**To:** Design
**Subject:** Kick-off, small six-axis industrial arm

Machine shops ask us for a small arm that loads lathes, grinds, sprays and does light assembly. Their people now do this by hand, beside machines with little room. We want a floor-standing six-axis arm for them and plan to build 800 a year.

**The work**
- Payload 7 kg, gripper included. Its centre of mass lies up to 100 mm past the tool face and 60 mm off the tool's axis.
- Reach 883 mm, from the base's upright axis to the tool face.
- Every joint turns at 180°/s or faster. The base swings at least 150° each way, the wrist bends at least 100° each way, and the tool turns at least 300° each way.
- It returns to a taught point within ±0.05 mm.

**The place**
- Coolant spray, grinding dust and paint mist: IP65.
- With the arm facing forward, nothing may stand more than 170 mm to either side of its centreline.
- Two people carry it in: 65 kg at most.

**What it meets**
- Our pedestal: four M12 bolts on 267 mm (across) by 164 mm, and two 8 mm dowels at opposite corners, 55 mm ahead of and behind the centre, in line with the bolts.
- Our tool plates: six M5 and a 5 mm pin on a 44 mm circle, with an 8 mm bore in the middle.
- A separate control cabinet, fed with 220 V single phase. The arm's motors may total 2.2 kW.
- Shop air up to 0.7 MPa, needed at the forearm for grippers.

**When power goes**
- The arm holds its full load in any pose.
- It still knows its position when power returns, even if a service item that keeps this memory has been out for five minutes.

Processes and suppliers are open.

**Design reasoning**

**Dividing 883 mm**

The reach has to come from four lengths in a row. I put the shoulder axis 50 mm ahead of the base's axis and 440 mm up. Then come 350 mm of upper arm, 370 mm from elbow to wrist (368 along the forearm and 38 up), and 113 mm from wrist to tool face. That makes 50 + 350 + 370 + 113 = 883 mm. Near-equal arm and forearm let the hand fold back close to the base.

The worst pose is straight out and level. I estimate the links with their drives at 17.7 kg for the upper arm, 4.4 for the elbow, 5.7 for the forearm and 2.2 for the wrist, with centres about 0.15, 0.38, 0.59 and 0.75 m from the shoulder. They ask for 92 N m. The payload adds 7 × 9.81 × 0.933 = 64 N m, so the shoulder holds 156 N m. The same sum gives 63 N m at the elbow. With the wrist bent square, the load's lever is 0.22 m, and forearm roll and wrist bend each hold 16 N m. Tool turn holds 7 × 9.81 × 0.06 = 4 N m.

The base axis lifts nothing but has to swing about 12.5 kg m², more than half of it payload. Leaving out the motor's own inertia, its 395 N m peak gives 32 rad/s², so 180°/s takes about a tenth of a second.

**Reducers that don't rattle**

±0.05 mm at 883 mm is 12 arcseconds. A planetary gearhead with 3 arcminutes of play would let the tool wander 0.77 mm. I take strain wave reducers throughout, each with a crossed-roller bearing that also carries its joint. All motors are AC servos with a spring-applied brake and an absolute encoder.

| Joint | Motor | Whole ratio | Holds | Rated / peak, N m |
|---|---|---|---|---|
| J1 base | 750 W | 123 | – | 153 / 395 |
| J2 shoulder | 750 W | 101 | 156 | 178 / 433 |
| J3 elbow | 400 W | 80 | 63 | 76 / 178 |
| J4 forearm roll | 100 W | 87.5 | 16 | 20.8 / 62 |
| J5 wrist bend | 100 W | 107 | 16 | 26 / 56 |
| J6 tool turn | 100 W | 53 | 4 | 13 / 38 |

**Motors inside 170 mm**

Width decides where the motors go. A shoulder motor bolted outside a cheek would end 98 + 128 = 226 mm from the centreline. I put it inside the arm's drum instead, in line with its reducer, where it ends at 129 mm under a cover. It passes through a hollow stub in the other cheek. The motor is 105 mm across its corners, so the stub's bore is 110 and the support bearing a 6824.

At the elbow, an in-line motor would end 222 mm out. There the motor lies across the arm below the joint and drives by a 1:1 belt. The base motor hangs behind its axis, also on a belt, which leaves the middle free for cables. At forearm roll a 40 mm motor has to sit beside a 20 mm cable sleeve. Spur gears of 24 and 42 teeth, module 1, put their axes 33 mm apart, where 30 is the least that fits.

Each fork takes its torque through one cheek. At the shoulder, 433 N m on twelve M6 at 48 mm radius is 750 N a screw. A clamp of 8 kN at 0.12 friction holds 960 N. The elbow's eight M6 at 23.5 mm need 947 N each, which leaves almost no margin, and the wrist's six M5 at 13.5 mm need 691, where an M5 holds about 680. Both need dowels or a stronger clamp, to be worked out before release. The other cheek only supports: its ball bearing is tight in the moving link and has 0.03 to 0.06 mm of play on its stub, so it doesn't fight the crossed rollers. O-rings close that play at elbow and wrist, and a V-ring covers the shoulder's bearing.

**A wrist without wires**

A motor in the wrist body would save a gear pair, but its leads would flex through 240° of bend. I keep both wrist motors in the forearm. One drives the bend by belt. The other's belt turns a cross shaft on the bend axis, and a pair of mitre gears takes the motion round the corner to the last reducer. The price is that bending the wrist also turns the tool, which the controller has to cancel, and that a shim is picked at assembly for the mitre gears' backlash.

**Hollow links at 800 a year**

The links are closed, hollow shapes with decks and webs inside. Milled from solid, the base alone would start as a 68 kg block. Die casting can't draw a steel core out of the base's deck or the arm's waist. Sand cores can make both, so the base, the five links and the connector box are sand cast in A356, with 1.2° draft and 2 mm of stock on machined faces. The shoulder's two J2 pilots are cut in one set-up, and the upper arm's second side takes its zero from a gauge bore.

Covers are injection-moulded ABS. Motor plates are laser-cut steel with slots for belt tension. Stubs and shafts are turned from C45, pulleys and cable sleeves from 6061-T6. The J4 gears are hardened 42CrMo4. Belts, seals, bearings, mitre gears and connector are bought.

**Coolant out, grease in, leads whole**

Every cover sits on 2 mm closed-cell foam. Brass sleeves at its screws stop it at 1.3 mm, so the squeeze doesn't depend on the fitter. Lip seals close the first five joints; the sixth relies on its reducer's own sealing. Countersunk sealing screws close the grease ports.

One connector at the back takes all leads. Its power contacts are rated 500 V and 16 A, for a peak of 12.6 A. The harness climbs through the J1 sleeve (30 mm bore), past the shoulder motor, through the elbow's 60 mm stub and the J4 sleeve (17 mm bore). It is clamped on both sides of each of these joints with a loop between. A 4 mm air tube goes with it to the forearm.

A lithium cell in the connector box backs up the encoders. While it is out, a capacitor carries them: 0.47 F × 0.55 V / 0.4 mA = 650 s.

**Putting it together**

The shoulder goes onto the base with its reducer already on, screwed from below. The arm's drum enters the fork, where 11 mm of side room lets it shift onto its pilot. Elbow, forearm and wrist follow outward. Then come the wrist motors, the harness and the elbow motor, then the covers, and last the connector box and the floor plate. The belts at elbow and wrist are reached by taking off one side cover each.

**Against the brief**

- Payload: met for holding, tightest at the shoulder with 156 of 178 N m. Fast cycles at full load are to be tested.
- Reach: met, 883 mm.
- Speed: met, the slowest joint makes 220.8°/s against 180. Top speeds run all six motors above their rated 3000 rpm, so they suit short moves.
- Angles: met, with 174° at the base, 120° at the wrist and 360° at the tool, where 150°, 100° and 300° are asked.
- ±0.05 mm: to be tested.
- IP65: to be tested, above all at J6, which has no seal of its own. Spraying solvent paint is missed: its mist can explode, which sealing alone doesn't prevent. For such work the whole arm, base and connector box included, needs a monitored purge with clean air. Its way through the links, its outlet and the switch that cuts the power when the pressure falls are still to be worked out before release, and until then the manual forbids such paint.
- Width: met, 152 mm at the foot and 142 mm at the shoulder covers, of 170 allowed.
- Mass: not shown yet. I aim for 55 kg, and my sum of the links is nearer 59, only 6 under the limit of 65; add up the castings from the model before release, and weigh the first one.
- Pedestal and tool patterns: met, with M12 holes on 267 × 164 mm and 8 mm dowel holes 55 mm ahead and behind; six M5 and a 5 mm pin on 44 mm, round an 8 mm bore.
- Supply: met, 2 × 750 + 400 + 3 × 100 = 2200 W at 220 V.
- Air: met, with fittings rated 1 MPa for the shop's 0.7.
- Holding without power: met. The shoulder's brake gives 3.8 × 101 = 384 N m against 156, and the other brakes hold about twice their load or more.
- Memory: met, about 11 minutes for the five needed.

Some weak spots stay open. J4 and J6 have only the controller's limits: a runaway at J4 would wind up the harness, and one at J6 the gripper's hose. Both need a second, safety-rated limit. J5's last stop is the bare fork, at 124°, which needs a buffer. J1's stop is one sleeved 8 mm pin against a 4 mm land of cast aluminium, while the stretched arm at full speed carries ½ × 12.5 × 3.85² = 93 J, so that stop needs a test. Over the sleeve's 2 mm, 93 J means about 46 kN, too much for a pin in cast aluminium, so J1's stop is a miss. Before release J1 needs a stouter stop with a longer buffer, whose place, hold and travel are still to be worked out, and then the test. That may take some of the 24° it has beyond the brief. J3's sleeved 6 mm pin is a miss too: the payload alone brings ½ × 7 × (0.583 × 6.54)² = 51 J, or 25 kN over 2 mm, so it needs the same change. J2's stop pads meet about 115 J, and the buffer at J3's other end the same 51 J; the force of both blows has yet to be worked out before release. The model doesn't have these changes yet: it still has the pins as J1's and J3's stops, and it lacks J5's buffer and the monitored purge. At peak torque J1's 9 mm belt pulls about 207 N, which the belt's supplier has to confirm. The table's peaks for J1, J2, J3 and J5 lie below what their motors can give (J1's could reach about 660 N m), so the controller limits the motors' current to them. All six reducers are of a high-torque series, as their peaks need: a standard size 32 of ratio 80 usually allows only about 300 N m at each start and stop. The brakes of elbow and wrist hold through their belts, so a torn belt lets the load drop. Both joints need a brake on the reducer's side of the belt, which isn't drawn yet. The manual calls for a guard round the arm, keeps whoever teaches it out from under the load, has these belts changed every 8000 hours, or sooner if they show cracks, and has forearm and wrist propped before one comes off. The harness loops need a life test.

design.py (build123d, millimetres) builds the pieces and their assembly, and ends with product, the parts list, where each made piece names the folder of its shop programs. Its other words: bodies: what moves as one, the first standing still; joins: how the copies of a body hold; joints: a tree, each at 0 in the pose drawn; couples: gears, screws, belts and cables; cables: drawn only; order: each copy with the way it comes from, and how far; show: about six seconds of the product at work; stands: false if it is held, hung or bolted down; mounted: what a wall, door or bench holds; yearly: how many are made in a year; spec: the ratings, loads, sizes and flows of such a product; drives: what moves each axis; tools: tool points with their payload; tolerances: datums, sizes and fits that matter, by piece. Part 1 of 5:

FILE: design.py
"""Six-axis industrial arm, 7 kg payload, 883 mm reach."""

import math
from collections import namedtuple
from functools import cache

from build123d import *


# ---------------------------------------------------------------- axes
# Each link is built upright, the forearm level and reaching toward -y. The base stands on its origin; shoulder and
# upper arm have theirs on J2, the elbow on J3, forearm and wrist body on J5.
J2_FORWARD, J2_HEIGHT = 50, 440
UPPER_ARM = 350  # J2 to J3
J4_RISE = 38  # J3 to the J4 line
FOREARM = 368  # J3 to J5, along the J4 line
HAND = 113  # J5 to the tool flange
J2_POSE, J3_POSE, J5_POSE = 30, 10, 30
J1_RANGE, J2_RANGE, J3_RANGE = (-174, 174), (-125, 85), (-60, 165)
J4_RANGE, J5_RANGE, J6_RANGE = (-180, 180), (-120, 120), (-360, 360)

# ---------------------------------------------------------------- castings in general
STOCK = 2  # left on cast faces that are machined
DRAFT = math.tan(math.radians(1.2))  # the links part at x = 0 and draw along x; the wrist body parts at z = 0
LEAD_IN = 0.6
BAND = 11  # width of the land under a cover

# ---------------------------------------------------------------- base
BASE_HEIGHT = 264
BELL = [(150, -STOCK), (148, 80), (141, 160), (127, 218), (105, BASE_HEIGHT + STOCK)]  # radius, height
BASE_FLAT, BASE_WALL = 111, 8
RAIL_OUT, RAIL_END, RAIL_HEIGHT, RAIL_CORNER = 152, 101, 20, 16
FOOT_X, FOOT_Y, FOOT_DOWEL_Y = 133.5, 82, 55
NECK_HALF, NECK_Z, NECK_HEIGHT, NECK_BACK, NECK_CORNER = 80, 118, 166, 164, 16
FRONT_PLUG_Y, FRONT_PLUG_Z = -147, 172
SIDE_PLUG_Y, SIDE_PLUG_Z = 20, 234

# ---------------------------------------------------------------- shoulder
# An outline is a string drawn round circles (y, z, radius); a negative radius is a hollow.
SHOULDER_R = 93
SHOULDER_RIM = [(0, 0, SHOULDER_R), (-88, -131, -64), (4, -137, 12), (96, -137, 12), (92, -88, 42)]
SHOULDER_HALF, SHOULDER_GAP, SHOULDER_BOSS_X = 98, 65, -55
RING_R, RING_FOOT, RING_TOP = 106, BASE_HEIGHT + 1 - J2_HEIGHT, -152
BRIDGE_TOP, BRIDGE_FRONT, BRIDGE_HALF = -111, -27, 55
RIM_PAD_X, RIM_PAD_Z, RIM_PAD_PITCH = 118, -162, 20
# A blend is a row of hollow arcs, each through three points. This one leads from the cheeks' front into the ring; x, then y and z.
FOOT_BLEND = [(91, (-4, -141), (1, -148), (1, -154)), (80, (-11.5, -134), (-10.5, -144), (-16, -152.5)), (60, (-15, -129), (-15, -139), (-25, -150.5)),
              (35, (-20, -124), (-21, -136), (-32, -149)), (0, (-25, -121), (-26.5, -134), (-37, -147))]

# ---------------------------------------------------------------- upper arm
DRUM_R, DRUM_FROM, DRUM_TO = 88, -53, 54
COLLAR_R, COLLAR_TO = 85, -48  # the narrow ring at the drum's right end
ARM_RIM = [(0, UPPER_ARM, 68), (-161, 193, -150), (15, 178, 25), (60, 185, 32), (30, 240, 62)]
ARM_HALF, ARM_GAP = 102, 66
# The raised band down the front: height, half width, front, and the foot of its bevel (half width, y).
SPINE = [(14, 38, -86, 41, -76), (35, 26, -87, 31, -74), (56, 17, -84, 26, -68), (85, 18, -68, 29, -52), (115, 21, -49, 35, -32), (150, 26, -31, 42, -15),
         (186, 33, -18, 50, -7), (225, 43, -19, 58, -7), (270, 60, -37, 70, -23), (294, 69, -47, 76, -35), (318, 78, -58, 82, -50)]
# The waist: height, front, the flank's crown (x, y), the side (half width, from y, to y), back.
WAIST = [(20, -76, 33, -66, 41, -40, 50, 70), (55, -76, 30, -56, 40, -8, 54, 76), (85, -60, 31, -39, 43, 10, 58, 80), (115, -41, 40, -25, 53, 14, 58, 83),
         (145, -26, 56, -16, 71, 14, 58, 86), (175, -15, 66, -8, 86, 14, 58, 88), (205, -8, 70, -2, 90, 14, 58, 88)]
NOTCH = [(0, 204), (14, 207), (37, 240), (ARM_GAP, 287), (ARM_GAP, 430)]  # half width, height
WAIST_BLEND = [[(58, -8, 184), (54, -8.5, 177), (51, -11, 170)], [(79, -7, 169), (70.5, -8.5, 163.5), (62.5, -10.5, 158)], [(88, 3, 158.5), (76, 1.5, 153.5), (65, -1.5, 146)],
               [(90, 20, 155), (77, 20, 149.5), (65.5, 20, 141.5)], [(90, 52, 155), (76.5, 52, 149.5), (65, 52, 140.5)],
               [(80, 75, 158.5), (70.5, 71, 152), (61.5, 68.5, 144)], [(65, 79, 165), (57, 75.5, 159), (52, 74, 150)]]  # into the left cheek
CREST_R = 49
HEEL, HEEL_HALF = (70, 104, 100, 122), 10  # the lug on the arm's back that meets the rear pad: y from and to, z from and to
BUFFER_AT, BUFFER_LEAN = (-57, 105), 32  # on the arm's front; the side of the buffer's big end lands flat on the front pad
BUFFER_BACKING = 3  # the boss stands this high and wide round the small end, and takes that push

# ---------------------------------------------------------------- elbow
J4_SEAM = -103
HUB_R, HUB_HALF = 52, 64
HUB_WALL, HUB_CORED = 10, 45  # the hubs are cored to this wall, this far each way
ELBOW_BACK = 54
# y, top, the side (half width, height), the keel (half width, height, its sag).
ELBOW_ROWS = [(J4_SEAM - STOCK, 94.5, 56.5, J4_RISE, 28, -11, 7.5), (-80, 95, 58, J4_RISE, 29, -18, 6), (-55, 95, 58, J4_RISE, 27, -32, 3),
              (-30, 94, 56, J4_RISE, 24, -46, 1),
              (0, 91, 53, J4_RISE, 24, -53, 1), (30, 88, 49, J4_RISE, 24, -55, 1), (ELBOW_BACK + STOCK, 85, 47, J4_RISE, 24, -52, 1)]
LUG_Y, LUG_HALF, LUG_TOP = -73, 34, 98
ELBOW_PLUG_X, ELBOW_PLUG_Y = 60, -69
ELBOW_OUTLET_Y = -88  # the plug on top, where old grease and air leave
ELBOW_BUFFER_Y, ELBOW_BUFFER_Z = -47, 103  # its big end meets the arm's crest

# ---------------------------------------------------------------- forearm and wrist
FORE_R, FORE_HALF, FORE_GAP = 54, 56, 42
FORE_BACK = FOREARM + J4_SEAM - 0.5
FORE_RIM = [(0, 0, FORE_R), (120, 196, 250), (218, -11, 22), (218, 11, 22), (120, -196, 250)]
# y, top, corner (x, z), side.
FORE_ROWS = [*[(y, 56, 58, 54, 58.2) for y in range(0, 121, 30)], (146, 56.2, 58, 52.8, 58.2), (170, 56.5, 58, 49, 58.2), (191, 56.8, 57.9, 44, 58.2),
             (210, 57, 57.5, 38, 58.2),
             (226, 57, 56.5, 30.5, 58), (240, 57, 55, 23, 57.6), (FORE_BACK + STOCK, 56.5, 53.9, 14.4, 55.7)]
SCOOP = [(52, 0), (57.5, 16), (72, 35), (95, 58)]  # y, z: the fork's root
WRIST_HALF, WRIST_FACE, WRIST_NECK_R = 40, -61, 39.5
WRIST_DRUM = [(-WRIST_HALF - STOCK, 45), (-33, 44.5), (-25, 41), (-18, 36), (-8, 33.5), (0, 33.5), (25, 33), (WRIST_HALF + STOCK, 32.5)]  # x, radius
WRIST_CONE = [(WRIST_FACE - STOCK, WRIST_NECK_R), (-52, WRIST_NECK_R), (-36, 31), (-10, 24)]  # y, radius
WRIST_PLUG_X = 7

# ---------------------------------------------------------------- covers
GASKET, GASKET_SQUEEZED = 1, 0.8  # solid rubber, under the connector and its box
FOAM, FOAM_SQUEEZED = 2, 1.3  # closed-cell foam, under covers and plates
COVER_WALL, COVER_SEAT = 2.8, 4
LIMITER = (4.8, 6.2, COVER_SEAT + FOAM_SQUEEZED)  # bore (ISO 273 coarse), outside, length under its head: a screw clamps this sleeve, which sets the foam's squeeze
LIMITER_HEAD = (8, 0.7)  # across and thick; it holds the plastic down
LIMITER_GRIP = LIMITER[2] + LIMITER_HEAD[1]
LIMITER_HOLE = (LIMITER[1] - 0.2, LIMITER[1] - 0.1)  # at its narrow and its wide end; the sleeve's knurl bites into it
# rim and face: outlines; levels: height and share of the way from rim to face; pocket: radius round each screw.
Cover = namedtuple("Cover", "rim face levels screws pocket")
SHOULDER_COVER = Cover(SHOULDER_RIM, [(0, 0, 71), (-75, -113, -59), (4, -102, 9), (84, -102, 9), (93, -86, 24)], [(0, 0), (7, 0.02), (43, 1)],
                       [(-42, 76), (-83, -26), (0, -141), (100, -141), (105, -27), (56, 67)], 8)
ARM_COVER = Cover(ARM_RIM, [(0, UPPER_ARM, 49), (-152, 201, -149), (40, 196, 27), (48, 200, 27), (20, 245, 54)], [(0, 0), (7, 0.02), (17, 0.42), (35, 1)],
                  [(-60, 364), (-27, 272), (0, 167), (79, 168), (79, 280), (42, 396)], 7.5)
FORE_COVER = Cover(FORE_RIM, [(-5, 0, 32), (85, 361, 400), (205, -5, 19), (205, 5, 19), (85, -361, 400)], [(0, 0), (3, 0.01), (33, 1)],
                   [(-48.5, 0), (31, -48.5), (134, -48), (217, -28), (217, 28), (134, 48), (31, 48.5)], 6)
ELBOW_RIM = [(0, J4_RISE, 46), (-11, -40, 12), (11, -40, 12)]
ELBOW_CAP = Cover(ELBOW_RIM, [(0, 32, 35), (-8, -33, 9), (8, -33, 9)], [(0, 0), (5, 0.02), (18, 1)],
                  [(-28, 67), (-29, -3), (0, -46.5), (29, -3), (28, 67)], 6)

# ---------------------------------------------------------------- bought drives
Motor = namedtuple("Motor", "frame corner length flange spigot circle screw screws shaft reach key")
MOTOR_750 = Motor(80, 52.5, 128, 8, 70, 90, 6, 4, 19, 35, 6)
MOTOR_400 = Motor(60, 39.5, 118, 7, 50, 70, 5, 4, 14, 30, 5)
MOTOR_100 = Motor(40, 27, 102, 5, 30, 46, 4, 2, 8, 25, 3)
SOCKET_RISE, SOCKET_PITCH = 9, 10
# Hat type: an inner ring with tapped holes and an outer ring with through holes, each of this width.
Hat = namedtuple("Hat", "inner outer width cup inner_circle inner_screw outer_circle outer_screw shaft bore key")
HAT_32 = Hat(110, 142, 24, 82, 96, 6, 130, 6, 45, 36, 6)
HAT_20 = Hat(70, 90, 17.5, 51, 60, 4, 82, 3, 30, 21, 4)
# Cup type: a flanged housing; the output stands this far before the flange, the input cover behind it.
Cup = namedtuple("Cup", "flange thick body long output reach cover deep circle screw screws out_circle out_screw out_screws shaft key")
CUP_25 = Cup(107, 10, 86, 30, 63, 36, 60, 8, 96, 5, 10, 47, 6, 8, 14, 5)
CUP_17 = Cup(79, 8, 63, 24, 45, 28, 50, 6, 71, 4, 8, 27, 5, 6, 8, 3)
J1_RATIO, J2_RATIO, J3_RATIO, J4_RATIO, J5_RATIO, J6_RATIO = 80, 100, 80, 50, 80, 50
FIT = 0.03  # play of a spigot in its bore
FREE = 0.1  # play of a rim that centres nothing
SLIP = 0.02  # play of a turned spigot that centres a motor
END_ROOM = 1  # a support bearing floats on its stub, which stands still under the load
STUB_PLAY, SHIM = 0.2, 0.5  # a stub finds its place in its bearing; the J5 stub's shim is picked from 0.2 to 0.8 for the mitre gears' backlash
PRESS, LIGHT_PRESS = 0.02, 0.01  # interference of a seal, and of a ring in steel or a dowel
BEARING_6824, BEARING_6814, BEARING_6808, BEARING_6200 = (120, 150, 16), (70, 90, 10), (40, 52, 7), (10, 30, 9)
WARM_PRESS = {BEARING_6824: 0.05, BEARING_6814: 0.04, BEARING_6808: 0.02}  # the middle of P7, and of N7 for the thinnest: an outer ring stays tight in warm aluminium
# The zone round the reducer's axis in which a support bearing's seat lies; the bearing has as much play on its stub, so the two don't fight.
IN_LINE = {BEARING_6824: 0.06, BEARING_6814: 0.04, BEARING_6808: 0.03}
J3_RING, J5_RING = (67, 1.5), (37, 1.5)  # O-rings in the J3 and J5 stubs close that play against water and dust
RING_GROOVE = (2, 1.15)  # their groove: its width, and its depth from the bearing's bore
# The J1 and J2 seals run on their reducers' hardened rings.
J1_SEAL, J2_SEAL, J3_SEAL, J4_SEAL, J5_SEAL = (142, 165, 8), (110, 145, 8), (86, 96, 6), (90, 100, 6), (63, 72, 6)
SLEEVE_SEAL, SHAFT_SEAL, MOTOR_RING = (20, 28, 4), (10, 26, 7), (30, 1.5)
V_RING_BORE, V_RING_BODY, V_RING_LIP = 127, 6.5, 73.5  # its free bore, the width of its body, and the radius at which its lip runs on the J2 bearing's outer ring
LUBE_HOLE, LUBE_AT = 3, 10  # through the J1 reducer's inner ring, from the bath round it to its teeth

# ---------------------------------------------------------------- end stops of J1 and J3
# A hardened pin in a polyurethane sleeve runs in an arc groove and meets its end. radius: from the axis; held: the pin's length in its hole.
Stop = namedtuple("Stop", "radius pin length held sleeve groove")
J1_STOP, J3_STOP = Stop(96, 8, 24, 16, 12, 13), Stop(58.5, 6, 28, 20, 10, 12)
J1_LAND = 4  # left between the two ends of the groove under the shoulder
J3_STOP_AT, J3_PIN_ANGLE, J3_GROOVE_END = -61, 195, 170  # J3 at its stop; angles round J3, from the back over the top
J3_EAR = [(48, 110, 6), (62, 118, 4), (62, 128, 4), (48, 132, 6)]  # on the elbow's left hub: distance, angle and radius of its corners

# ---------------------------------------------------------------- belts and gears
# HTD profiles; drop: from the pitch line to the tips.
Profile = namedtuple("Profile", "pitch drop groove depth tip_round belt back face flange hub set_screw")
HTD_5M = Profile(5, 0.57, 3.2, 2.2, 0.4, 9, 1.7, 11, 1.5, 8, 4)
HTD_3M = Profile(3, 0.38, 1.9, 1.3, 0.2, 6, 1.2, 8, 1, 6, 3)
Pulley = namedtuple("Pulley", "profile teeth bore key")
J1_DRIVER, J1_DRIVEN, J1_BELT = Pulley(HTD_5M, 26, 19, 6), Pulley(HTD_5M, 40, 45, 6), 340
J3_PULLEY, J3_BELT = Pulley(HTD_5M, 32, 14, 5), 475
J5_DRIVER, J5_DRIVEN, J5_BELT = Pulley(HTD_3M, 24, 8, 3), Pulley(HTD_3M, 32, 8, 3), 300
J6_DRIVER, J6_DRIVEN, J6_BELT = Pulley(HTD_3M, 34, 8, 3), Pulley(HTD_3M, 36, 8, 3), 435
SET_SCREW_LENGTH = 5
J4_MODULE, J4_PINION, J4_GEAR, J4_FACE, J4_HUB, BACKLASH = 1, 24, 42, 8, 8, 0.06
MITRE_MODULE, MITRE_TEETH, MITRE_BACK, MITRE_HUB = 1.25, 20, 28, 18


def centres(driver, driven, length):
    """The distance between two pulleys that a belt of this pitch length gives."""
    pitch = driver.profile.pitch
    straight, step = length - pitch * (driver.teeth + driven.teeth) / 2, pitch * (driven.teeth - driver.teeth) / math.pi
    return (straight + math.sqrt(straight**2 - 2 * step**2)) / 4


# ---------------------------------------------------------------- the joints' insides
J1_SEAT, DECK_UNDER, J1_MOTOR_FACE, J1_PLATE, J1_BELT_AT = 220, 206, 164, 8, 192.5  # heights in the base
J1_MOTOR_Y = centres(J1_DRIVER, J1_DRIVEN, J1_BELT)
J1_PLATE_SCREWS = [(x, y) for x in (-53, 53) for y in (-26, 10)]  # from the motor's axis
J1_TOP = J1_SEAT + 2 * HAT_32.width - J2_HEIGHT  # where the shoulder sits on the reducer
SUMP_HALF, SUMP_BACK, SUMP_FLOOR, SUMP_WALL = 7, -110, 163, 5  # the well that leads the bath over the deck down to the front plug
Sleeve = namedtuple("Sleeve", "outside bore length flange thick circle screw recess")
J1_SLEEVE, J4_SLEEVE = Sleeve(34, 30, 97, 58, 4, 47, 4, 9), Sleeve(20, 17, 78, 42, 3, 32, 3, 7)
J2_SEAT, J2_WEB, ADAPTER, ADAPTER_RING = -59, -73, 12, (100, 2)
ADAPTER_SPIGOT, ADAPTER_NOSE = 78, 2  # it centres the adapter, and so the motor, in the reducer's back
GAUGE_BORE = 118  # through the drum's web: the second set-up takes its zero from it
J2_MOTOR_FACE = J2_SEAT + 2 * HAT_32.width + ADAPTER
Stub = namedtuple("Stub", "bearing end seat pilot flange thick bore circle screw screws clocked shim", defaults=(0,))
J2_STUB = Stub(BEARING_6824, DRUM_TO, 84, 130, 156, 6, 110, 144, 5, 6, 0)
J3_SEAT, J3_WEB, J3_PLATE, J3_BELT_AT, J3_LEAN = 86, -40, 6, -111, 16
J3_CENTRES = centres(J3_PULLEY, J3_PULLEY, J3_BELT)
J3_MOTOR_AT = (J3_CENTRES * math.sin(math.radians(J3_LEAN)), UPPER_ARM - J3_CENTRES * math.cos(math.radians(J3_LEAN)))
J3_PLATE_SCREWS = [(-9, 57), (37, 46), (44, 70), (-2, 81)]  # forward of the motor's axis and above it
J3_STUB = Stub(BEARING_6814, HUB_HALF, J3_SEAT, 78, 104, 5, 60, 92, 5, 6, 30)
J4_SEAT, J4_GEAR_FLOOR, J4_MOTOR_FACE, J4_MESH = -72, -52, -40, -59
J4_MOTOR_TURN, J4_SINK = 10, (11, 4.5)  # the motor's screws clear the two reducer screws that are sunk under its flange
SLEEVE_LEAD = (0.8, 3)  # the taper that takes the J4 sleeve into its seal
J4_MOTOR_Z = J4_RISE - J4_MODULE * (J4_PINION + J4_GEAR) / 2
J4_TOP = FOREARM + J4_SEAT - 2 * HAT_20.width  # where the forearm sits on the reducer
J5_SEAT, J5_WEB, WRIST_PLATE, WRIST_BELT_AT = 53, -19, 5, 74
J5_MOTOR_Y, J6_MOTOR_Y = centres(J5_DRIVER, J5_DRIVEN, J5_BELT), centres(J6_DRIVER, J6_DRIVEN, J6_BELT)
WRIST_PLATE_SCREWS = [(u, v) for u in (-9, 9) for v in (-28, 28)]
J5_STUB = Stub(BEARING_6808, WRIST_HALF, J5_SEAT, 44, 70, 6, 24, 58, 4, 4, 45, SHIM)
CARTRIDGE_END = 66
SHAFT_END, SHAFT_COLLAR, SHAFT_NOSE = 8, 14, 10
SHAFT_KEY, KEY_LONG, KEY_SEAT = 3, 12, 1.8  # DIN 6885 A
CIRCLIP = (31.4, 1.2, 1.3)  # DIN 472 for a 30 bore: groove, ring, groove width
J6_SEAT = WRIST_FACE - CUP_17.thick
GENERATOR_HUB = 6  # the J6 wave generator lies against its shaft's collar, and a set screw in this hub keeps it there
GENERATOR_WAY = 42  # the J6 reducer's open back goes over the fitted wave generator
SLIDE = 1.5  # each way, to tension a belt

# ---------------------------------------------------------------- fittings
FLANGE_D, FLANGE_FLAT, FLANGE_CIRCLE, FLANGE_BORE, FLANGE_SKIRT = 55, 25, 44, 8, 2
MARK_WIDE, MARK_DEEP, MARK_LONG, MARK_PAD = 2, 1.5, 8, 58.5  # the zero marks; how far J4's pads stand from its axis
POINTER_PITCH, POINTER_AT, POINTER_THICK = 9, 8, 3
INDEX_FLAT, INDEX_AT = 30, 17  # the fixed pointer's seat on the J6 reducer
PAD_HALF, PAD_WIDE, PAD_THICK, PAD_PITCH, REAR_PAD_Y = 28.5, 12, LIMITER[2], 40, 106
BUFFER_BIG, BUFFER_SMALL, BUFFER_PITCH, BUFFER_THICK, BUFFER_SEAT, BUFFER_TAPER = 12, 7, 19, 7.5, 2.5, 1
# A grease port is closed by a countersunk sealing screw, which tightens on its cone; its thread also takes a grease nipple.
Plug = namedtuple("Plug", "size length")
LARGE_PLUG, SMALL_PLUG, PLUG_HEAD = Plug(6, 16), Plug(5, 10), 2.24  # ISO 10642: the head is so many diameters across
RATING_PLATE, RATING_THICK = (45, 34.5), 0.8  # half sizes
FLOOR_RIM = [(0, -2, 140), (85, -87, 20), (85, 87, 20), (0, 2, 140), (-85, 87, 20), (-85, -87, 20)]
FLOOR_SEAT, FLOOR_PLATE, FLOOR_LEDGE = 7, 3, 18
REBATE = 11.5  # from a plate's edge to the step that holds its gasket, inside the screws
FLOOR_SCREWS = [(0, -135), (93, -97), (98, 0), (93, 97), (0, 135), (-93, 97), (-98, 0), (-93, -97)]
REAR_PLATE, NECK_LEDGE = 5, 17.5
NECK_FLANGE = 14  # the ledge is this deep; behind it the neck has the base's wall
REAR_SCREWS = [(x, NECK_Z + z) for x in (-66, 0, 66) for z in (-77, 77)] + [(-74, NECK_Z)]
BOX_X, BOX_HALF, BOX_DEEP, BOX_RELIEF, BOX_FLANGE, BOX_WALL = 18, (58, 72), 78, 14, 7, 5
PLUG_X, PLUG_FLANGE, PLUG_CUTOUT, PLUG_SCREWS = 10, (21.5, 58), (17.5, 43), (16, 51.5)  # bulkhead housing of size 16 B
MODULE_HALF, MODULE_PITCH, MODULE_BACK, FRAME_BACK, FRAME_EARTH = 14, 14.6, 22, 14, 36  # its frame has four Han-Modular places and an earth terminal
POWER_AT, BRAKE_AT, ENCODER_AT = (k * MODULE_PITCH for k in (-1, 0.5, 1.5))  # from the top down; the power module takes two places
CLAMP_FRONT, CLAMP_BACK, CLAMP_CHEEK = 42, 47, 1.5  # the screen clamp stands behind the power module
POWER_LEADS, ENCODER_LEAD, BRAKE_PAIR = (7, 7, 6, 4.5, 4.5, 4.5), 4.5, 1.8  # across the leads of J1 to J6
POWER_SPOTS = [(u, POWER_AT + v) for v in (9, 0, -9) for u in (-4.5, 4.5)]  # where they meet their modules
ENCODER_SPOTS = [(u, ENCODER_AT + v) for v in (3, -3) for u in (0, 5, 10)]  # the backup leads come in beside them
BOARD_X, BOARD_HALF, BOARD_SCREWS, BOARD_POST, BOARD_THICK = -6, (24, 44), (20, 40), 8, 1.6
CELL_X, BACKUP_X, BACKUP_ROWS = -11, 18, [10 * (k - 2.5) for k in range(6)]  # the board's cell holder and plugs
REAR_WINDOW = (23, 59, NECK_Z - 32.5, NECK_Z + 32.5, 8)
EARTH_AT, SHOULDER_EARTH_AT, BASE_CLIP_AT = (34, NECK_Z - 48), (100, -98), (0, -68)
ELBOW_EARTH_AT, FORE_EARTH_AT, POST_AT, POST_LONG, POST_THREAD = (-18, J4_RISE + 10), (64, 0), (0, J4_RISE + 24), 50, 6  # the elbow's clip stands on a post
LUG_THICK, WASHER_THICK = 1, 0.5  # under an earth screw
BASE_BUNDLE, SHOULDER_BUNDLE, ARM_BUNDLE, FORE_BUNDLE = 20, 22, 16, 13  # across the harness where it is held
TIE_X, TIE_WIDE, RIBBON_HALF, RIBBON_THICK = 92, 7.6, 16, 11  # the harness lies in two layers under the J2 motor
AIR_INLET, AIR_OUTLET_Y = (-54, NECK_Z - 30), 150


# ================================================================ helpers
def facing(way, level, u=0, v=0):
    """The plane at that level on an axis, looking along way ("+x" to "-z"); u and v move it along the other two axes, in the order x, y, z."""
    sign = 1 if way[0] == "+" else -1
    origin, normal, across = {"x": ((level, u, v), (sign, 0, 0), (0, 1, 0)), "y": ((u, level, v), (0, sign, 0), (1, 0, 0)),
                              "z": ((u, v, level), (0, 0, sign), (1, 0, 0))}[way[1]]
    return Plane(origin=origin, x_dir=across, z_dir=normal)


def polar(radius, angle):
    return radius * math.cos(math.radians(angle)), radius * math.sin(math.radians(angle))


def bolt_circle(diameter, count, start=0):
    return [polar(diameter / 2, start + 360 * k / count) for k in range(count)]


def corners(u, v):
    return [(-u, -v), (u, -v), (u, v), (-u, v)]


def inset(circles, by):
    return [(u, v, r - by) for u, v, r in circles]


def rounded_box(u0, u1, v0, v1, r):
    return [(u0 + r, v0 + r, r), (u1 - r, v0 + r, r), (u1 - r, v1 - r, r), (u0 + r, v1 - r, r)]


def arc_slot(radius, width, start, end, at=(0, 0)):
    """A slot with round ends, counter-clockwise between two angles."""
    half = width / 2
    return shifted([(0, 0, radius + half - 0.02), (*polar(radius, end), half), (0, 0, half + 0.02 - radius), (*polar(radius, start), half)], *at)


def string(circles):
    """Start, middle and end of each arc of a string drawn counter-clockwise round the circles."""
    leaves = [math.atan2(b[1] - a[1], b[0] - a[0]) - math.acos((a[2] - b[2]) / math.dist(a[:2], b[:2])) for a, b in zip(circles, circles[1:] + circles[:1])]
    arcs = []
    for (u, v, r), start, end in zip(circles, leaves[-1:] + leaves[:-1], leaves):
        sweep = (end - start) % math.tau if r > 0 else -((start - end) % math.tau)
        arcs.append([(u + r * math.cos(start + sweep * t), v + r * math.sin(start + sweep * t)) for t in (0, 0.5, 1)])
    return arcs


def outline(circles, plane=Plane.XY):
    arcs = [[plane.from_local_coords(p) for p in arc] for arc in string(circles)]
    return Wire([edge for arc, after in zip(arcs, arcs[1:] + arcs[:1]) for edge in (Edge.make_three_point_arc(*arc), Edge.make_line(arc[2], after[0]))])


def slab(circles, plane, low, high):
    return Solid.extrude(Face(outline(circles, plane.offset(low))), plane.z_dir * (high - low))


def stack(plane, levels):
    """A solid ruled through outlines, each given as (level, circles)."""
    return Solid.make_loft([outline(circles, plane.offset(level)) for level, circles in levels], ruled=True)


def drafted(circles, half):
    """The outline at x = half on both sides, growing by the draft toward the parting."""
    return stack(Plane.YZ, [(x, inset(circles, (abs(x) - half) * DRAFT)) for x in (-half - STOCK, 0, half + STOCK)])


def turned(plane, profile):
    """A solid of revolution about the plane's normal; the profile is (radius, level) corners."""
    rim = Wire.make_polygon([plane.from_local_coords((r, 0, level)) for r, level in profile])
    return Solid.revolve(Face(rim), 360, Axis(plane.origin, plane.z_dir))


def rod(plane, diameter, low, high):
    return Solid.make_cylinder(diameter / 2, high - low, plane.offset(low))


def block(x0, x1, y0, y1, z0, z1):
    return Solid.make_box(x1 - x0, y1 - y0, z1 - z0, Plane(origin=(x0, y0, z0)))


def mirrored(half):
    """Points of a section that is symmetric about x = 0, from those of its +x half."""
    return half + [(-x, *rest) for x, *rest in reversed(half) if x]


def arcs_through(points):
    """A closed wire of arcs; every other point is a corner."""
    return Wire([Edge.make_three_point_arc(points[k], points[k + 1], points[(k + 2) % len(points)]) for k in range(0, len(points), 2)])


def blend(arcs, deep, drop=0):
    """A loft through hollow arcs, each closed by a corner that lies this deep in the metal, and this much lower."""
    sections = []
    for start, middle, end in ([Vector(p) for p in arc] for arc in arcs):
        corner = middle + (middle - Edge.make_three_point_arc(start, middle, end).arc_center).normalized() * deep - Vector(0, 0, drop)
        sections.append(Wire([Edge.make_three_point_arc(start, middle, end), Edge.make_line(end, corner), Edge.make_line(corner, start)]))
    return Solid.make_loft(sections)


def shifted(spots, u, v):
    return [(a + u, b + v, *rest) for a, b, *rest in spots]


# ---------------------------------------------------------------- machined features
# way: the side that the tool comes from. Levels and spots are the piece's own coordinates.
PITCH = {2.5: 0.45, 3: 0.5, 4: 0.7, 5: 0.8, 6: 1, 10: 1}  # M10 is the air fittings' fine thread
CLEARANCE = {2.5: 2.9, 3: 3.4, 4: 4.5, 5: 5.5, 6: 6.6, 12: 13}
Holes = namedtuple("Holes", "way level spots d depth kind through countersink", defaults=(0,))
Pocket = namedtuple("Pocket", "way floor top shape at lead", defaults=((0, 0), False))
Facing = namedtuple("Facing", "way floor shape")


def tapped(way, level, spots, size, depth, through=False):
    return Holes(way, level, spots, size, depth, "tap", through)


def grease_port(way, level, spot, plug, depth, through=True):
    return Holes(way, level, [spot], plug.size, depth, "tap", through, PLUG_HEAD * plug.size)


def drilled(way, level, spots, diameter, depth, kind="drill"):
    return Holes(way, level, spots, diameter, depth, kind, True)


def seat(way, floor, mouth, diameter, at=(0, 0)):
    """A bore that fits, with a lead-in at its mouth."""
    return Pocket(way, floor, mouth, diameter, at, True)


def drill_depth(holes):
    """How deep the drill's full diameter goes."""
    return holes.depth + (0 if holes.through else 2.5 * PITCH[holes.d] if holes.kind == "tap" else 1)


def cutters(*features):
    """What the features take away."""
    solids = []
    for f in features:
        if isinstance(f, Holes):
            core, end = (f.d - PITCH[f.d] if f.kind == "tap" else f.d - 0.2) / 2, drill_depth(f)
            tip = [(0, -f.depth)] if f.through else [(core, -f.depth), (core, -end), (0, -end - core * math.tan(math.radians(20)))]
            mouth = [(0, 1), (f.countersink / 2 + 1, 1), (f.d / 2, (f.d - f.countersink) / 2)] if f.countersink else [(0, 0.5), (f.d / 2, 0.5)]
            solids += [turned(facing(f.way, f.level, *spot), [*mouth, (f.d / 2, -f.depth), *tip]) for spot in f.spots]
        elif isinstance(f, Facing) or isinstance(f.shape, list):
            top = f.top if isinstance(f, Pocket) else f.floor + float(f.way[0] + "6")
            plane = {"x": Plane.YZ, "y": Plane.XZ, "z": Plane.XY}[f.way[1]]
            solids.append(slab(f.shape, plane, *sorted(level * sum(plane.z_dir) for level in (f.floor, top))))
        else:
            r, high = f.shape / 2, abs(f.top - f.floor)
            mouth = [(r, high - LEAD_IN), (r + LEAD_IN + 0.1, high + 0.1), (0, high + 0.1)] if f.lead else [(r, high), (0, high)]
            solids.append(turned(facing(f.way, f.floor, *f.at), [(0, 0), (r, 0), *mouth]))
    return solids


def motor_spots(motor, turn=0):
    return bolt_circle(motor.circle, motor.screws, 45 + turn)


def hat_spots(hat, ring):
    return bolt_circle(hat.inner_circle, 12) if ring == "inner" else bolt_circle(hat.outer_circle, 12, 15)


def cup_spots(cup, ring):
    return bolt_circle(cup.circle, cup.screws, 180 / cup.screws) if ring == "flange" else bolt_circle(cup.out_circle, cup.out_screws)


def stub_spots(stub):
    return bolt_circle(stub.circle, stub.screws, stub.clocked)


def stub_top(stub):
    return stub.seat + stub.shim + stub.thick


def sleeve_spots(sleeve):
    return bolt_circle(sleeve.circle, 4, 45)


def zero_mark(way, level, start, end):
    """A groove between two spots of a face."""
    return Pocket(way, level - float(way[0] + "1") * MARK_DEEP, level + float(way[0] + "2"), [(*start, MARK_WIDE / 2), (*end, MARK_WIDE / 2)])


def bearing_seat(way, mouth, bearing):
    return seat(way, mouth - bearing[2], mouth, bearing[1] - WARM_PRESS[bearing])


def cover_holes(cover, way, level):
    return tapped(way, level, cover.screws, 4, 8)


# ================================================================ the links' outer bodies, with their stock
NECK_RIM = rounded_box(-NECK_HALF, NECK_HALF, NECK_Z - NECK_HEIGHT / 2, NECK_Z + NECK_HEIGHT / 2, NECK_CORNER)
NECK_MOUTH = rounded_box(NECK_LEDGE - NECK_HALF, NECK_HALF - NECK_LEDGE, NECK_Z - NECK_HEIGHT / 2 + NECK_LEDGE, NECK_Z + NECK_HEIGHT / 2 - NECK_LEDGE, 2)
ARM_BUFFER_SEAT = Plane(origin=(0, *BUFFER_AT), x_dir=(1, 0, 0), z_dir=(0, *polar(1, 180 - BUFFER_LEAN)))
ELBOW_BUFFER_SEAT = facing("+z", ELBOW_BUFFER_Z, 0, ELBOW_BUFFER_Y).rotated((0, 0, 180))
J3_MARK = [polar(ARM_RIM[0][2] + reach, 180 - BUFFER_LEAN) for reach in (-2, MARK_LONG - 2)]  # at the rim of the right cheek


def bell(wall=0):
    """The base's body of revolution, or what lies that far inside it."""
    with BuildPart() as body:
        with BuildSketch(Plane.YZ):
            with BuildLine():
                flank = Spline([(r - wall, z) for r, z in BELL])
                Polyline(flank @ 1, (0, BELL[-1][1]), (0, BELL[0][1]), flank @ 0)
            make_face()
        revolve(axis=Axis.Z)
        add(block(wall - BASE_FLAT, BASE_FLAT - wall, -200, 200, -10, 300), mode=Mode.INTERSECT)
        fillet(body.edges(Select.NEW).filter_by(GeomType.BSPLINE), 14 - wall)
    return body.part


def ridged(box):
    """A rounded box across the parting, with draft on its lower and upper side."""
    (u, low, r), (_, high, _) = box[1], box[2]
    return [box[0], (0, low - u * DRAFT, r), box[1], box[2], (0, high + u * DRAFT, r), box[3]]


def teardrop(plane, big, small, reach, low, high):
    """A boss on the plane, its small end toward the plane's y."""
    circles = [(0, 0, big), (0, reach, small)]
    return stack(plane, [(low, inset(circles, (low - high) / 6)), (high, circles)])


def mark_pad(y0, y1, z):
    """A small pad beside the J4 seam, for its zero mark."""
    return stack(Plane.YZ, [(MARK_PAD - 6, rounded_box(y0 + 0.2, y1 - 0.2, z - 5, z + 5, 1)), (MARK_PAD, rounded_box(y0 + 0.5, y1 - 0.5, z - 4, z + 4, 1))])


@cache
def base_skin():
    with BuildPart() as base:
        add(bell())
        for side in (-1, 1):
            near, far = sorted((side * (BASE_FLAT - 30), side * RAIL_OUT))
            ends = [(x, sign * (RAIL_END - RAIL_CORNER + (RAIL_OUT - RAIL_CORNER - abs(x)) * DRAFT), RAIL_CORNER)
                    for x, sign in ((near + RAIL_CORNER, -1), (far - RAIL_CORNER, -1), (far - RAIL_CORNER, 1), (near + RAIL_CORNER, 1))]
            rail = slab(ends, Plane.XY, -STOCK, RAIL_HEIGHT + 5).split(Plane(origin=(side * FOOT_X, 0, RAIL_HEIGHT), z_dir=(side * DRAFT, 0, 1)), Keep.BOTTOM)
            add(rail.fillet(2, rail.faces().sort_by(Axis.Z)[-1].edges()))
            fillet(base.edges(Select.NEW).filter_by(lambda edge: edge.center().Z > 0), 4)
        add(slab(ridged(NECK_RIM), Plane.XZ, -NECK_BACK - STOCK, -80))
        fillet(base.edges(Select.NEW), 6)
        add(teardrop(facing("-y", FRONT_PLUG_Y, 0, FRONT_PLUG_Z), 11, 4, 20, -18, 0))
        fillet(base.edges(Select.NEW), 2)
    return base.part


@cache
def shoulder_gap():
    """The room between the cheeks."""
    with BuildPart() as gap:
        root = slab(rounded_box(-SHOULDER_GAP, SHOULDER_GAP, BRIDGE_TOP, 130, 4), Plane.XZ, -170, 130)
        add(root)
        add(turned(Plane.YZ, [(0, -SHOULDER_GAP - 1), (SHOULDER_R + 4, -SHOULDER_GAP - 1), (SHOULDER_R + 4, SHOULDER_BOSS_X - 3),
                              (SHOULDER_R - 2, SHOULDER_BOSS_X), (0, SHOULDER_BOSS_X)]), mode=Mode.SUBTRACT)
        bevel = turned(Plane.YZ, [(SHOULDER_R - 9, SHOULDER_GAP - 1), (SHOULDER_R + 12, SHOULDER_GAP - 1), (SHOULDER_R + 12, SHOULDER_GAP + 16)])
        add(bevel & block(0, 100, -130, 130, -58, 130) & slab([(-60, -70, 40), (40, 60, 60), (-60, 70, 60)], Plane.YZ, 0, 100))
    return gap.part


@cache
def shoulder_skin():
    with BuildPart() as shoulder:
        add(drafted([(y, z - 3.5 * (z < -135), r) for y, z, r in SHOULDER_RIM], SHOULDER_HALF))  # its foot sinks into the ring
        with BuildSketch(Plane.XZ.offset(-J2_FORWARD)):
            with BuildLine():
                sweep_in = ThreePointArc((RING_R - 7, RING_TOP + 1.4), (RING_R - 24, RING_TOP + 10), (RING_R - 39, RING_TOP + 30))
                Polyline(sweep_in @ 1, (0, RING_TOP + 30), (0, RING_FOOT - STOCK), (RING_R, RING_FOOT - STOCK), (RING_R, RING_TOP), sweep_in @ 0)
            make_face()
        revolve(axis=Axis((0, J2_FORWARD, 0), (0, 0, 1)))
        add(blend([[(x, *spot) for spot in arc] for x, *arc in mirrored(FOOT_BLEND)], 16, 7))
        ledge = slab(ridged(rounded_box(-BRIDGE_HALF, BRIDGE_HALF, BRIDGE_TOP - 23, BRIDGE_TOP + 15, 12)), Plane.XZ, -10, 5 - BRIDGE_FRONT)
        add(ledge & drafted(rounded_box(BRIDGE_FRONT, 20, BRIDGE_TOP - 22, BRIDGE_TOP, 3), BRIDGE_HALF))
        pad = [(J2_FORWARD - RIM_PAD_PITCH / 2, RIM_PAD_Z, 7.5), (J2_FORWARD + RIM_PAD_PITCH / 2, RIM_PAD_Z, 7.5)]
        add(drafted(pad, RIM_PAD_X))
        fillet(shoulder.edges(Select.NEW), 1.2)
    return shoulder.part


def waist_section(z, front, crown_x, crown_y, half, side_from, side_to, back):
    flank = [(0, front, z), (crown_x, crown_y, z), (half, side_from, z)]
    rear = [(half, side_to, z), (0.7 * half, back - 7, z), (0, back, z)]
    right = [Edge.make_spline(flank, [(1, 0.1, 0), (0.12, 1, 0)]), Edge.make_line(flank[-1], rear[0]), Edge.make_spline(rear, [(-0.3, 1, 0), (-1, 0.05, 0)])]
    return Wire(right + [edge.mirror(Plane.YZ) for edge in reversed(right)])


@cache
def arm_notch():
    """The room between the arm's cheeks."""
    with BuildPart() as notch:
        with BuildSketch(Plane.XZ) as vee:
            Polygon(*mirrored(NOTCH)[1:], align=None)
            fillet(vee.vertices().filter_by(lambda v: NOTCH[1][1] + 1 < v.Y < NOTCH[-1][1] - 1), 60)
            fillet(vee.vertices().group_by(Axis.Y)[0], 14)
        extrude(amount=120, both=True)
        add(rod(facing("+x", 0, *J3_MOTOR_AT), 2 * CREST_R - 1, -80, 80), mode=Mode.SUBTRACT)
    return notch.part

@cache
def arm_skin():
    with BuildPart() as arm:
        with BuildSketch(Plane.XZ) as drum:
            with BuildLine():
                crown = Bezier([(x, abs(x) * DRAFT - DRUM_R) for x in (COLLAR_TO + 1, 0, DRUM_TO + STOCK)], weights=[1, 15, 1])
                Polyline(crown @ 1, (DRUM_TO + STOCK, 0), (DRUM_FROM - STOCK, 0), (DRUM_FROM - STOCK, 0.2 - COLLAR_R), (COLLAR_TO, -COLLAR_R), crown @ 0)
            make_face()
            fillet(drum.vertices().group_by(Axis.X)[-1].sort_by(Axis.Y)[0], 7)
        revolve(axis=Axis.X)
        add(Solid.make_loft([waist_section(*row) for row in WAIST]))
        fillet(arm.edges(Select.NEW), 3)
        add(drafted(ARM_RIM, ARM_HALF))
        flare = blend(WAIST_BLEND, 8)
        add([flare, flare.mirror(Plane.YZ)])
        add(drafted(rounded_box(*HEEL, 5), HEEL_HALF))
        add(Solid.make_loft([Wire.make_polygon(mirrored([(0, front - half * DRAFT, z), (half, front, z), (foot, y, z), (foot - 4, y + 14, z)]))
                             for z, half, front, foot, y in SPINE]))
        add(teardrop(ARM_BUFFER_SEAT, BUFFER_BIG - 1, BUFFER_SMALL + BUFFER_BACKING, BUFFER_PITCH, -10, BUFFER_BACKING))
    return arm.part


def elbow_section(y, top, half, side_z, keel, keel_z, sag, wall=0):
    top, half, keel, keel_z = top - wall, half - wall, keel - wall / 2, keel_z + wall * 0.9
    bulge = sag + 0.1
    run = math.hypot(half - keel, side_z - keel_z)
    cheek = ((half + keel) / 2 + bulge * (side_z - keel_z) / run, y, (side_z + keel_z) / 2 - bulge * (half - keel) / run)
    return arcs_through([(-half, y, side_z), (0, y, top), (half, y, side_z), cheek, (keel, y, keel_z), (0, y, keel_z - sag), (-keel, y, keel_z),
                         (-cheek[0], *cheek[1:])])


@cache
def elbow_skin():
    with BuildPart() as elbow:
        add(Solid.make_loft([elbow_section(*row) for row in ELBOW_ROWS]))
        add(turned(Plane.YZ, [(0, -HUB_HALF - STOCK), (HUB_R, -HUB_HALF - STOCK), (HUB_R + HUB_HALF * DRAFT, 0), (HUB_R, HUB_HALF + STOCK),
                              (0, HUB_HALF + STOCK)]))
        fillet(elbow.edges(Select.NEW), 3)
        add(drafted(rounded_box(LUG_Y - 5, LUG_Y + 5, 70, LUG_TOP, 2), LUG_HALF - STOCK))
        fillet(elbow.edges(Select.NEW), 1.5)
        add(mark_pad(J4_SEAM - STOCK, J4_SEAM + MARK_LONG, J4_RISE))
        ear, pad = [(*polar(reach, angle), r) for reach, angle, r in J3_EAR], [(*spot, 4) for spot in J3_MARK]
        add(stack(Plane.YZ, [(HUB_HALF - 24, inset(ear, -1)), (HUB_HALF + STOCK, ear)]))
        add(stack(Plane.YZ, [(12 - HUB_HALF, inset(pad, -2)), (1.5 - HUB_HALF, pad)]))
        add(teardrop(ELBOW_BUFFER_SEAT, BUFFER_BIG + 1, BUFFER_SMALL + 1, BUFFER_PITCH, -14, STOCK))
        add(turned(facing("+x", ELBOW_PLUG_X, ELBOW_PLUG_Y, J4_RISE), [(0, -8), (13, -8), (9, 0), (0, 0)]))
    return elbow.part


def fore_section(y, top, corner_x, corner_z, side):
    crown = Edge.make_tangent_arc((0, y, top), (1, 0, -DRAFT), (corner_x, y, corner_z))
    right = [crown, Edge.make_three_point_arc((corner_x, y, corner_z), (side, y, 0), (corner_x, y, -corner_z)), crown.mirror(Plane.XY)]
    return Wire(right + [edge.mirror(Plane.YZ) for edge in reversed(right)])


@cache
def fore_gap(half=FORE_GAP):
    """The room between the forearm's cheeks."""
    with BuildPart() as gap:
        with BuildSketch(Plane.YZ):
            with BuildLine():
                root = Spline([(y, -z) for y, z in reversed(SCOOP[1:])] + SCOOP)
                Polyline(root @ 1, (SCOOP[-1][0], 75), (-75, 75), (-75, -75), (SCOOP[-1][0], -75), root @ 0)
            make_face()
        extrude(amount=half, both=True)
        fillet(gap.edges().filter_by(GeomType.BSPLINE), 3)
    return gap.part


@cache
def fore_skin():
    _, top, corner_x, corner_z, _ = FORE_ROWS[0]
    with BuildPart() as fore:
        add(Solid.make_loft([fore_section(*row) for row in FORE_ROWS]))
        with BuildSketch(Plane.XZ):
            with BuildLine():
                crown = TangentArc((0, top), (corner_x, corner_z), tangent=(1, -DRAFT))
                Polyline(crown @ 1, (corner_x, 0), (0, 0))
                mirror(about=Plane.YZ)
            make_face()
        revolve(axis=Axis.X, revolution_arc=180)
        add(mark_pad(FORE_BACK - MARK_LONG, FORE_BACK + STOCK, 0))
    return fore.part


@cache
def wrist_skin():
    with BuildPart() as wrist:
        with BuildSketch():
            with BuildLine():
                drum = Spline(WRIST_DRUM)
                Polyline(drum @ 1, (WRIST_DRUM[-1][0], 0), (WRIST_DRUM[0][0], 0), drum @ 0)
            make_face()
        revolve(axis=Axis.X)
        with BuildSketch():
            with BuildLine():
                cone = ThreePointArc(*[(r, y) for y, r in WRIST_CONE[1:]])
                Polyline(cone @ 1, (0, WRIST_CONE[-1][0]), (0, WRIST_CONE[0][0]), WRIST_CONE[0][::-1], cone @ 0)
            make_face()
        revolve(axis=Axis.Y)
        fillet(wrist.edges(Select.NEW), 7)
    return wrist.part


# ================================================================ the six castings
BUFFER_RIM = [(0, 0, BUFFER_BIG), (0, BUFFER_PITCH, BUFFER_SMALL)]
BUFFER_FACE, BUFFER_HOLES = Pocket("+z", 0, 50, [(0, 0, BUFFER_BIG + 1), (0, BUFFER_PITCH, BUFFER_SMALL + 0.2)]), tapped("+z", 0, [c[:2] for c in BUFFER_RIM], 4, 8.7)
SIDES = (("left", "+x", 1), ("right", "-x", -1))

# ---------------------------------------------------------------- base
J1_PLATE_TOP = J1_MOTOR_FACE + J1_PLATE
# Ribs under the deck join its hub to the left wall and to each post: they stiffen the posts and feed the metal as it freezes
DECK_RIB = 20
DECK_RIBS = [((50, 0), (BASE_FLAT, 0)), ((0, -50), BASE_CLIP_AT), *[((x, 0), (x, 120)) for x, y in J1_PLATE_SCREWS if y > 0]]
FLOOR_HOLES = tapped("-z", FLOOR_SEAT, FLOOR_SCREWS, 4, 8.2)
J1_PLATE_HOLES = tapped("-z", J1_PLATE_TOP, shifted(J1_PLATE_SCREWS, 0, J1_MOTOR_Y), 6, 14)
BASE_CLIP_HOLE = tapped("-z", J1_PLATE_TOP, [BASE_CLIP_AT], 5, 9.2)
DECK_HOLES = drilled("+z", J1_SEAT, hat_spots(HAT_32, "inner"), CLEARANCE[6], J1_SEAT - DECK_UNDER + 0.5)
REAR_HOLES = tapped("+y", NECK_BACK, REAR_SCREWS, 4, 9)
RATING_HOLES = tapped("+x", BASE_FLAT, shifted(corners(RATING_PLATE[0] - 5, RATING_PLATE[1] - 5), 0, NECK_Z), 2.5, 4)
FRONT_PORT = grease_port("-y", FRONT_PLUG_Y, (0, FRONT_PLUG_Z), LARGE_PLUG, 18)
SIDE_PORT = grease_port("-x", -BASE_FLAT, (SIDE_PLUG_Y, SIDE_PLUG_Z), SMALL_PLUG, 12)
J1_PIN_HOLE = Holes("+z", BASE_HEIGHT, [(0, J1_STOP.radius)], J1_STOP.pin, J1_STOP.held, "ream", False)
BASE_CUTS = {
    "foot": Facing("-z", 0, rounded_box(-160, 160, -160, 160, 10)),
    "floor plate's recess": Pocket("-z", FLOOR_SEAT, -1, FLOOR_RIM),
    "floor gasket's rebate": Pocket("-z", FLOOR_SEAT + FOAM_SQUEEZED, FLOOR_SEAT - 1, inset(FLOOR_RIM, REBATE)),
    "deck's underside": Pocket("-z", DECK_UNDER, DECK_UNDER - 4, HAT_32.inner + 2),
    "seats of motor plate and clip": drilled("-z", J1_PLATE_TOP - 3, J1_PLATE_HOLES.spots + BASE_CLIP_HOLE.spots, 19, 3, "sink"),
    "floor plate screws": FLOOR_HOLES,
    "motor plate screws": J1_PLATE_HOLES,
    "clip screw": BASE_CLIP_HOLE,
    "M12 floor bolts": drilled("-z", 0, corners(FOOT_X, FOOT_Y), CLEARANCE[12], RAIL_HEIGHT + 0.5),
    "floor dowels": drilled("-z", 0, [(FOOT_X, FOOT_DOWEL_Y), (-FOOT_X, -FOOT_DOWEL_Y)], 8, RAIL_HEIGHT + 0.5, "ream"),
    "top": Facing("+z", BASE_HEIGHT, rounded_box(-112, 112, -112, 112, 10)),
    "J1 seal's seat": seat("+z", BASE_HEIGHT - J1_SEAL[2], BASE_HEIGHT, J1_SEAL[1]),
    "deck": Pocket("+z", J1_SEAT + 3, J1_SEAT + 7, HAT_32.inner + 16),
    "J1 reducer's pilot": seat("+z", J1_SEAT, J1_SEAT + 3, HAT_32.inner),
    "J1 reducer screws": DECK_HOLES,
    "J1 stop pin": J1_PIN_HOLE,
    "J1 zero mark": zero_mark("+z", BASE_HEIGHT, (-BASE_FLAT, 0), (MARK_LONG - BASE_FLAT, 0)),
    "neck": Facing("+y", NECK_BACK, inset(NECK_RIM, -4)),
    "rear gasket's rebate": Pocket("+y", NECK_BACK - FOAM_SQUEEZED, NECK_BACK + 1, inset(NECK_RIM, REBATE)),
    "rear plate screws": REAR_HOLES,
    "rating plate screws": RATING_HOLES,
    "front plug": FRONT_PORT,
    "side plug": SIDE_PORT,
}


@cache
def base_room():
    """The hollow of the base: dry under the deck that carries the J1 reducer, and over it the reducer's bath of fluid grease,
    which the front plug fills and drains, up to the side plug."""
    with BuildPart() as room:
        add(bell(BASE_WALL))
        add(block(-200, 200, -200, 200, FLOOR_SEAT + 14, BASE_HEIGHT - 14), mode=Mode.INTERSECT)  # the floor plate's screw holes stay blind
        add(slab(ridged(NECK_MOUTH), Plane.XZ, -NECK_BACK - STOCK - 1, -60))
        add(slab(inset(NECK_RIM, BASE_WALL), Plane.XZ, NECK_FLANGE - NECK_BACK, -60))
        add(turned(facing("+x", -BASE_FLAT, *SIDE_PORT.spots[0]), [(0, 0), (12, 0), (7, SMALL_PLUG.length + 1), (0, SMALL_PLUG.length + 1)]), mode=Mode.SUBTRACT)
        under, over = DECK_UNDER - STOCK, J1_SEAT + 3 + STOCK
        deck = turned(Plane.XY, [(37, under), (54, under), (60, under + 6), (160, under + 6), (160, over - 5), (66, over - 5), (61, over), (37, over)])
        sump = block(-SUMP_HALF, SUMP_HALF, -200, SUMP_BACK, SUMP_FLOOR, over)
        walls = block(-SUMP_HALF - SUMP_WALL, SUMP_HALF + SUMP_WALL, -200, SUMP_BACK + SUMP_WALL, SUMP_FLOOR - SUMP_WALL, under + 8)
        add(deck + walls - sump, mode=Mode.SUBTRACT)
        add(slab([(*J1_PIN_HOLE.spots[0], 10), (0, J1_STOP.radius + 20, 12)], Plane.XY, BASE_HEIGHT - J1_STOP.held - 7, BASE_HEIGHT), mode=Mode.SUBTRACT)
        for x, y in J1_PLATE_HOLES.spots + BASE_CLIP_HOLE.spots:
            add(turned(facing("+z", 0, x, y), [(0, J1_PLATE_TOP - STOCK), (8, J1_PLATE_TOP - STOCK), (8.5, under + 8), (0, under + 8)]), mode=Mode.SUBTRACT)
        add([slab([(*spot, DECK_RIB / 2) for spot in ends], Plane.XY, under, under + 8) for ends in DECK_RIBS], mode=Mode.SUBTRACT)
        add(slab(inset(FLOOR_RIM, FLOOR_LEDGE), Plane.XY, -STOCK - 1, FLOOR_SEAT + 16))
        add(rod(Plane.XY, J1_SEAL[1] - 8, BASE_HEIGHT - 16, BASE_HEIGHT + STOCK + 1))
    return room.part


def make_base():
    with BuildPart() as base:
        add(base_skin())
        add(base_room(), mode=Mode.SUBTRACT)
        add(cutters(*BASE_CUTS.values()), mode=Mode.SUBTRACT)
    return base.part


# ---------------------------------------------------------------- shoulder
J1_AT = (0, J2_FORWARD)
J1_GROOVE_END = 180 - math.degrees(math.asin((J1_STOP.groove + J1_LAND) / 2 / J1_STOP.radius))
PAD_SPOTS = [(-PAD_PITCH / 2, 0), (PAD_PITCH / 2, 0)]
J1_RING_HOLES = tapped("-z", J1_TOP, shifted(hat_spots(HAT_32, "outer"), *J1_AT), 6, 13)
J1_SLEEVE_HOLES = tapped("-z", J1_TOP + J1_SLEEVE.recess, shifted(sleeve_spots(J1_SLEEVE), *J1_AT), 4, 11.5, True)
J2_WEB_HOLES = drilled("-x", J2_WEB, hat_spots(HAT_32, "inner"), CLEARANCE[6], J2_SEAT - J2_WEB + 0.5)
J2_STUB_HOLES = tapped("+x", J2_STUB.seat, stub_spots(J2_STUB), 5, 11.5)
FRONT_PAD_HOLES = tapped("-y", BRIDGE_FRONT + 1, shifted(PAD_SPOTS, 0, BRIDGE_TOP - PAD_WIDE / 2), 4, 8)
REAR_PAD_HOLES = tapped("+z", BRIDGE_TOP - 3, shifted(PAD_SPOTS, 0, REAR_PAD_Y), 4, 8)
SHOULDER_CLIP_HOLE = tapped("+x", J2_STUB.seat, [(16, -110)], 5, 9)
SHOULDER_EARTH_HOLE = tapped("+x", J2_STUB.seat, [SHOULDER_EARTH_AT], 4, 10.2)
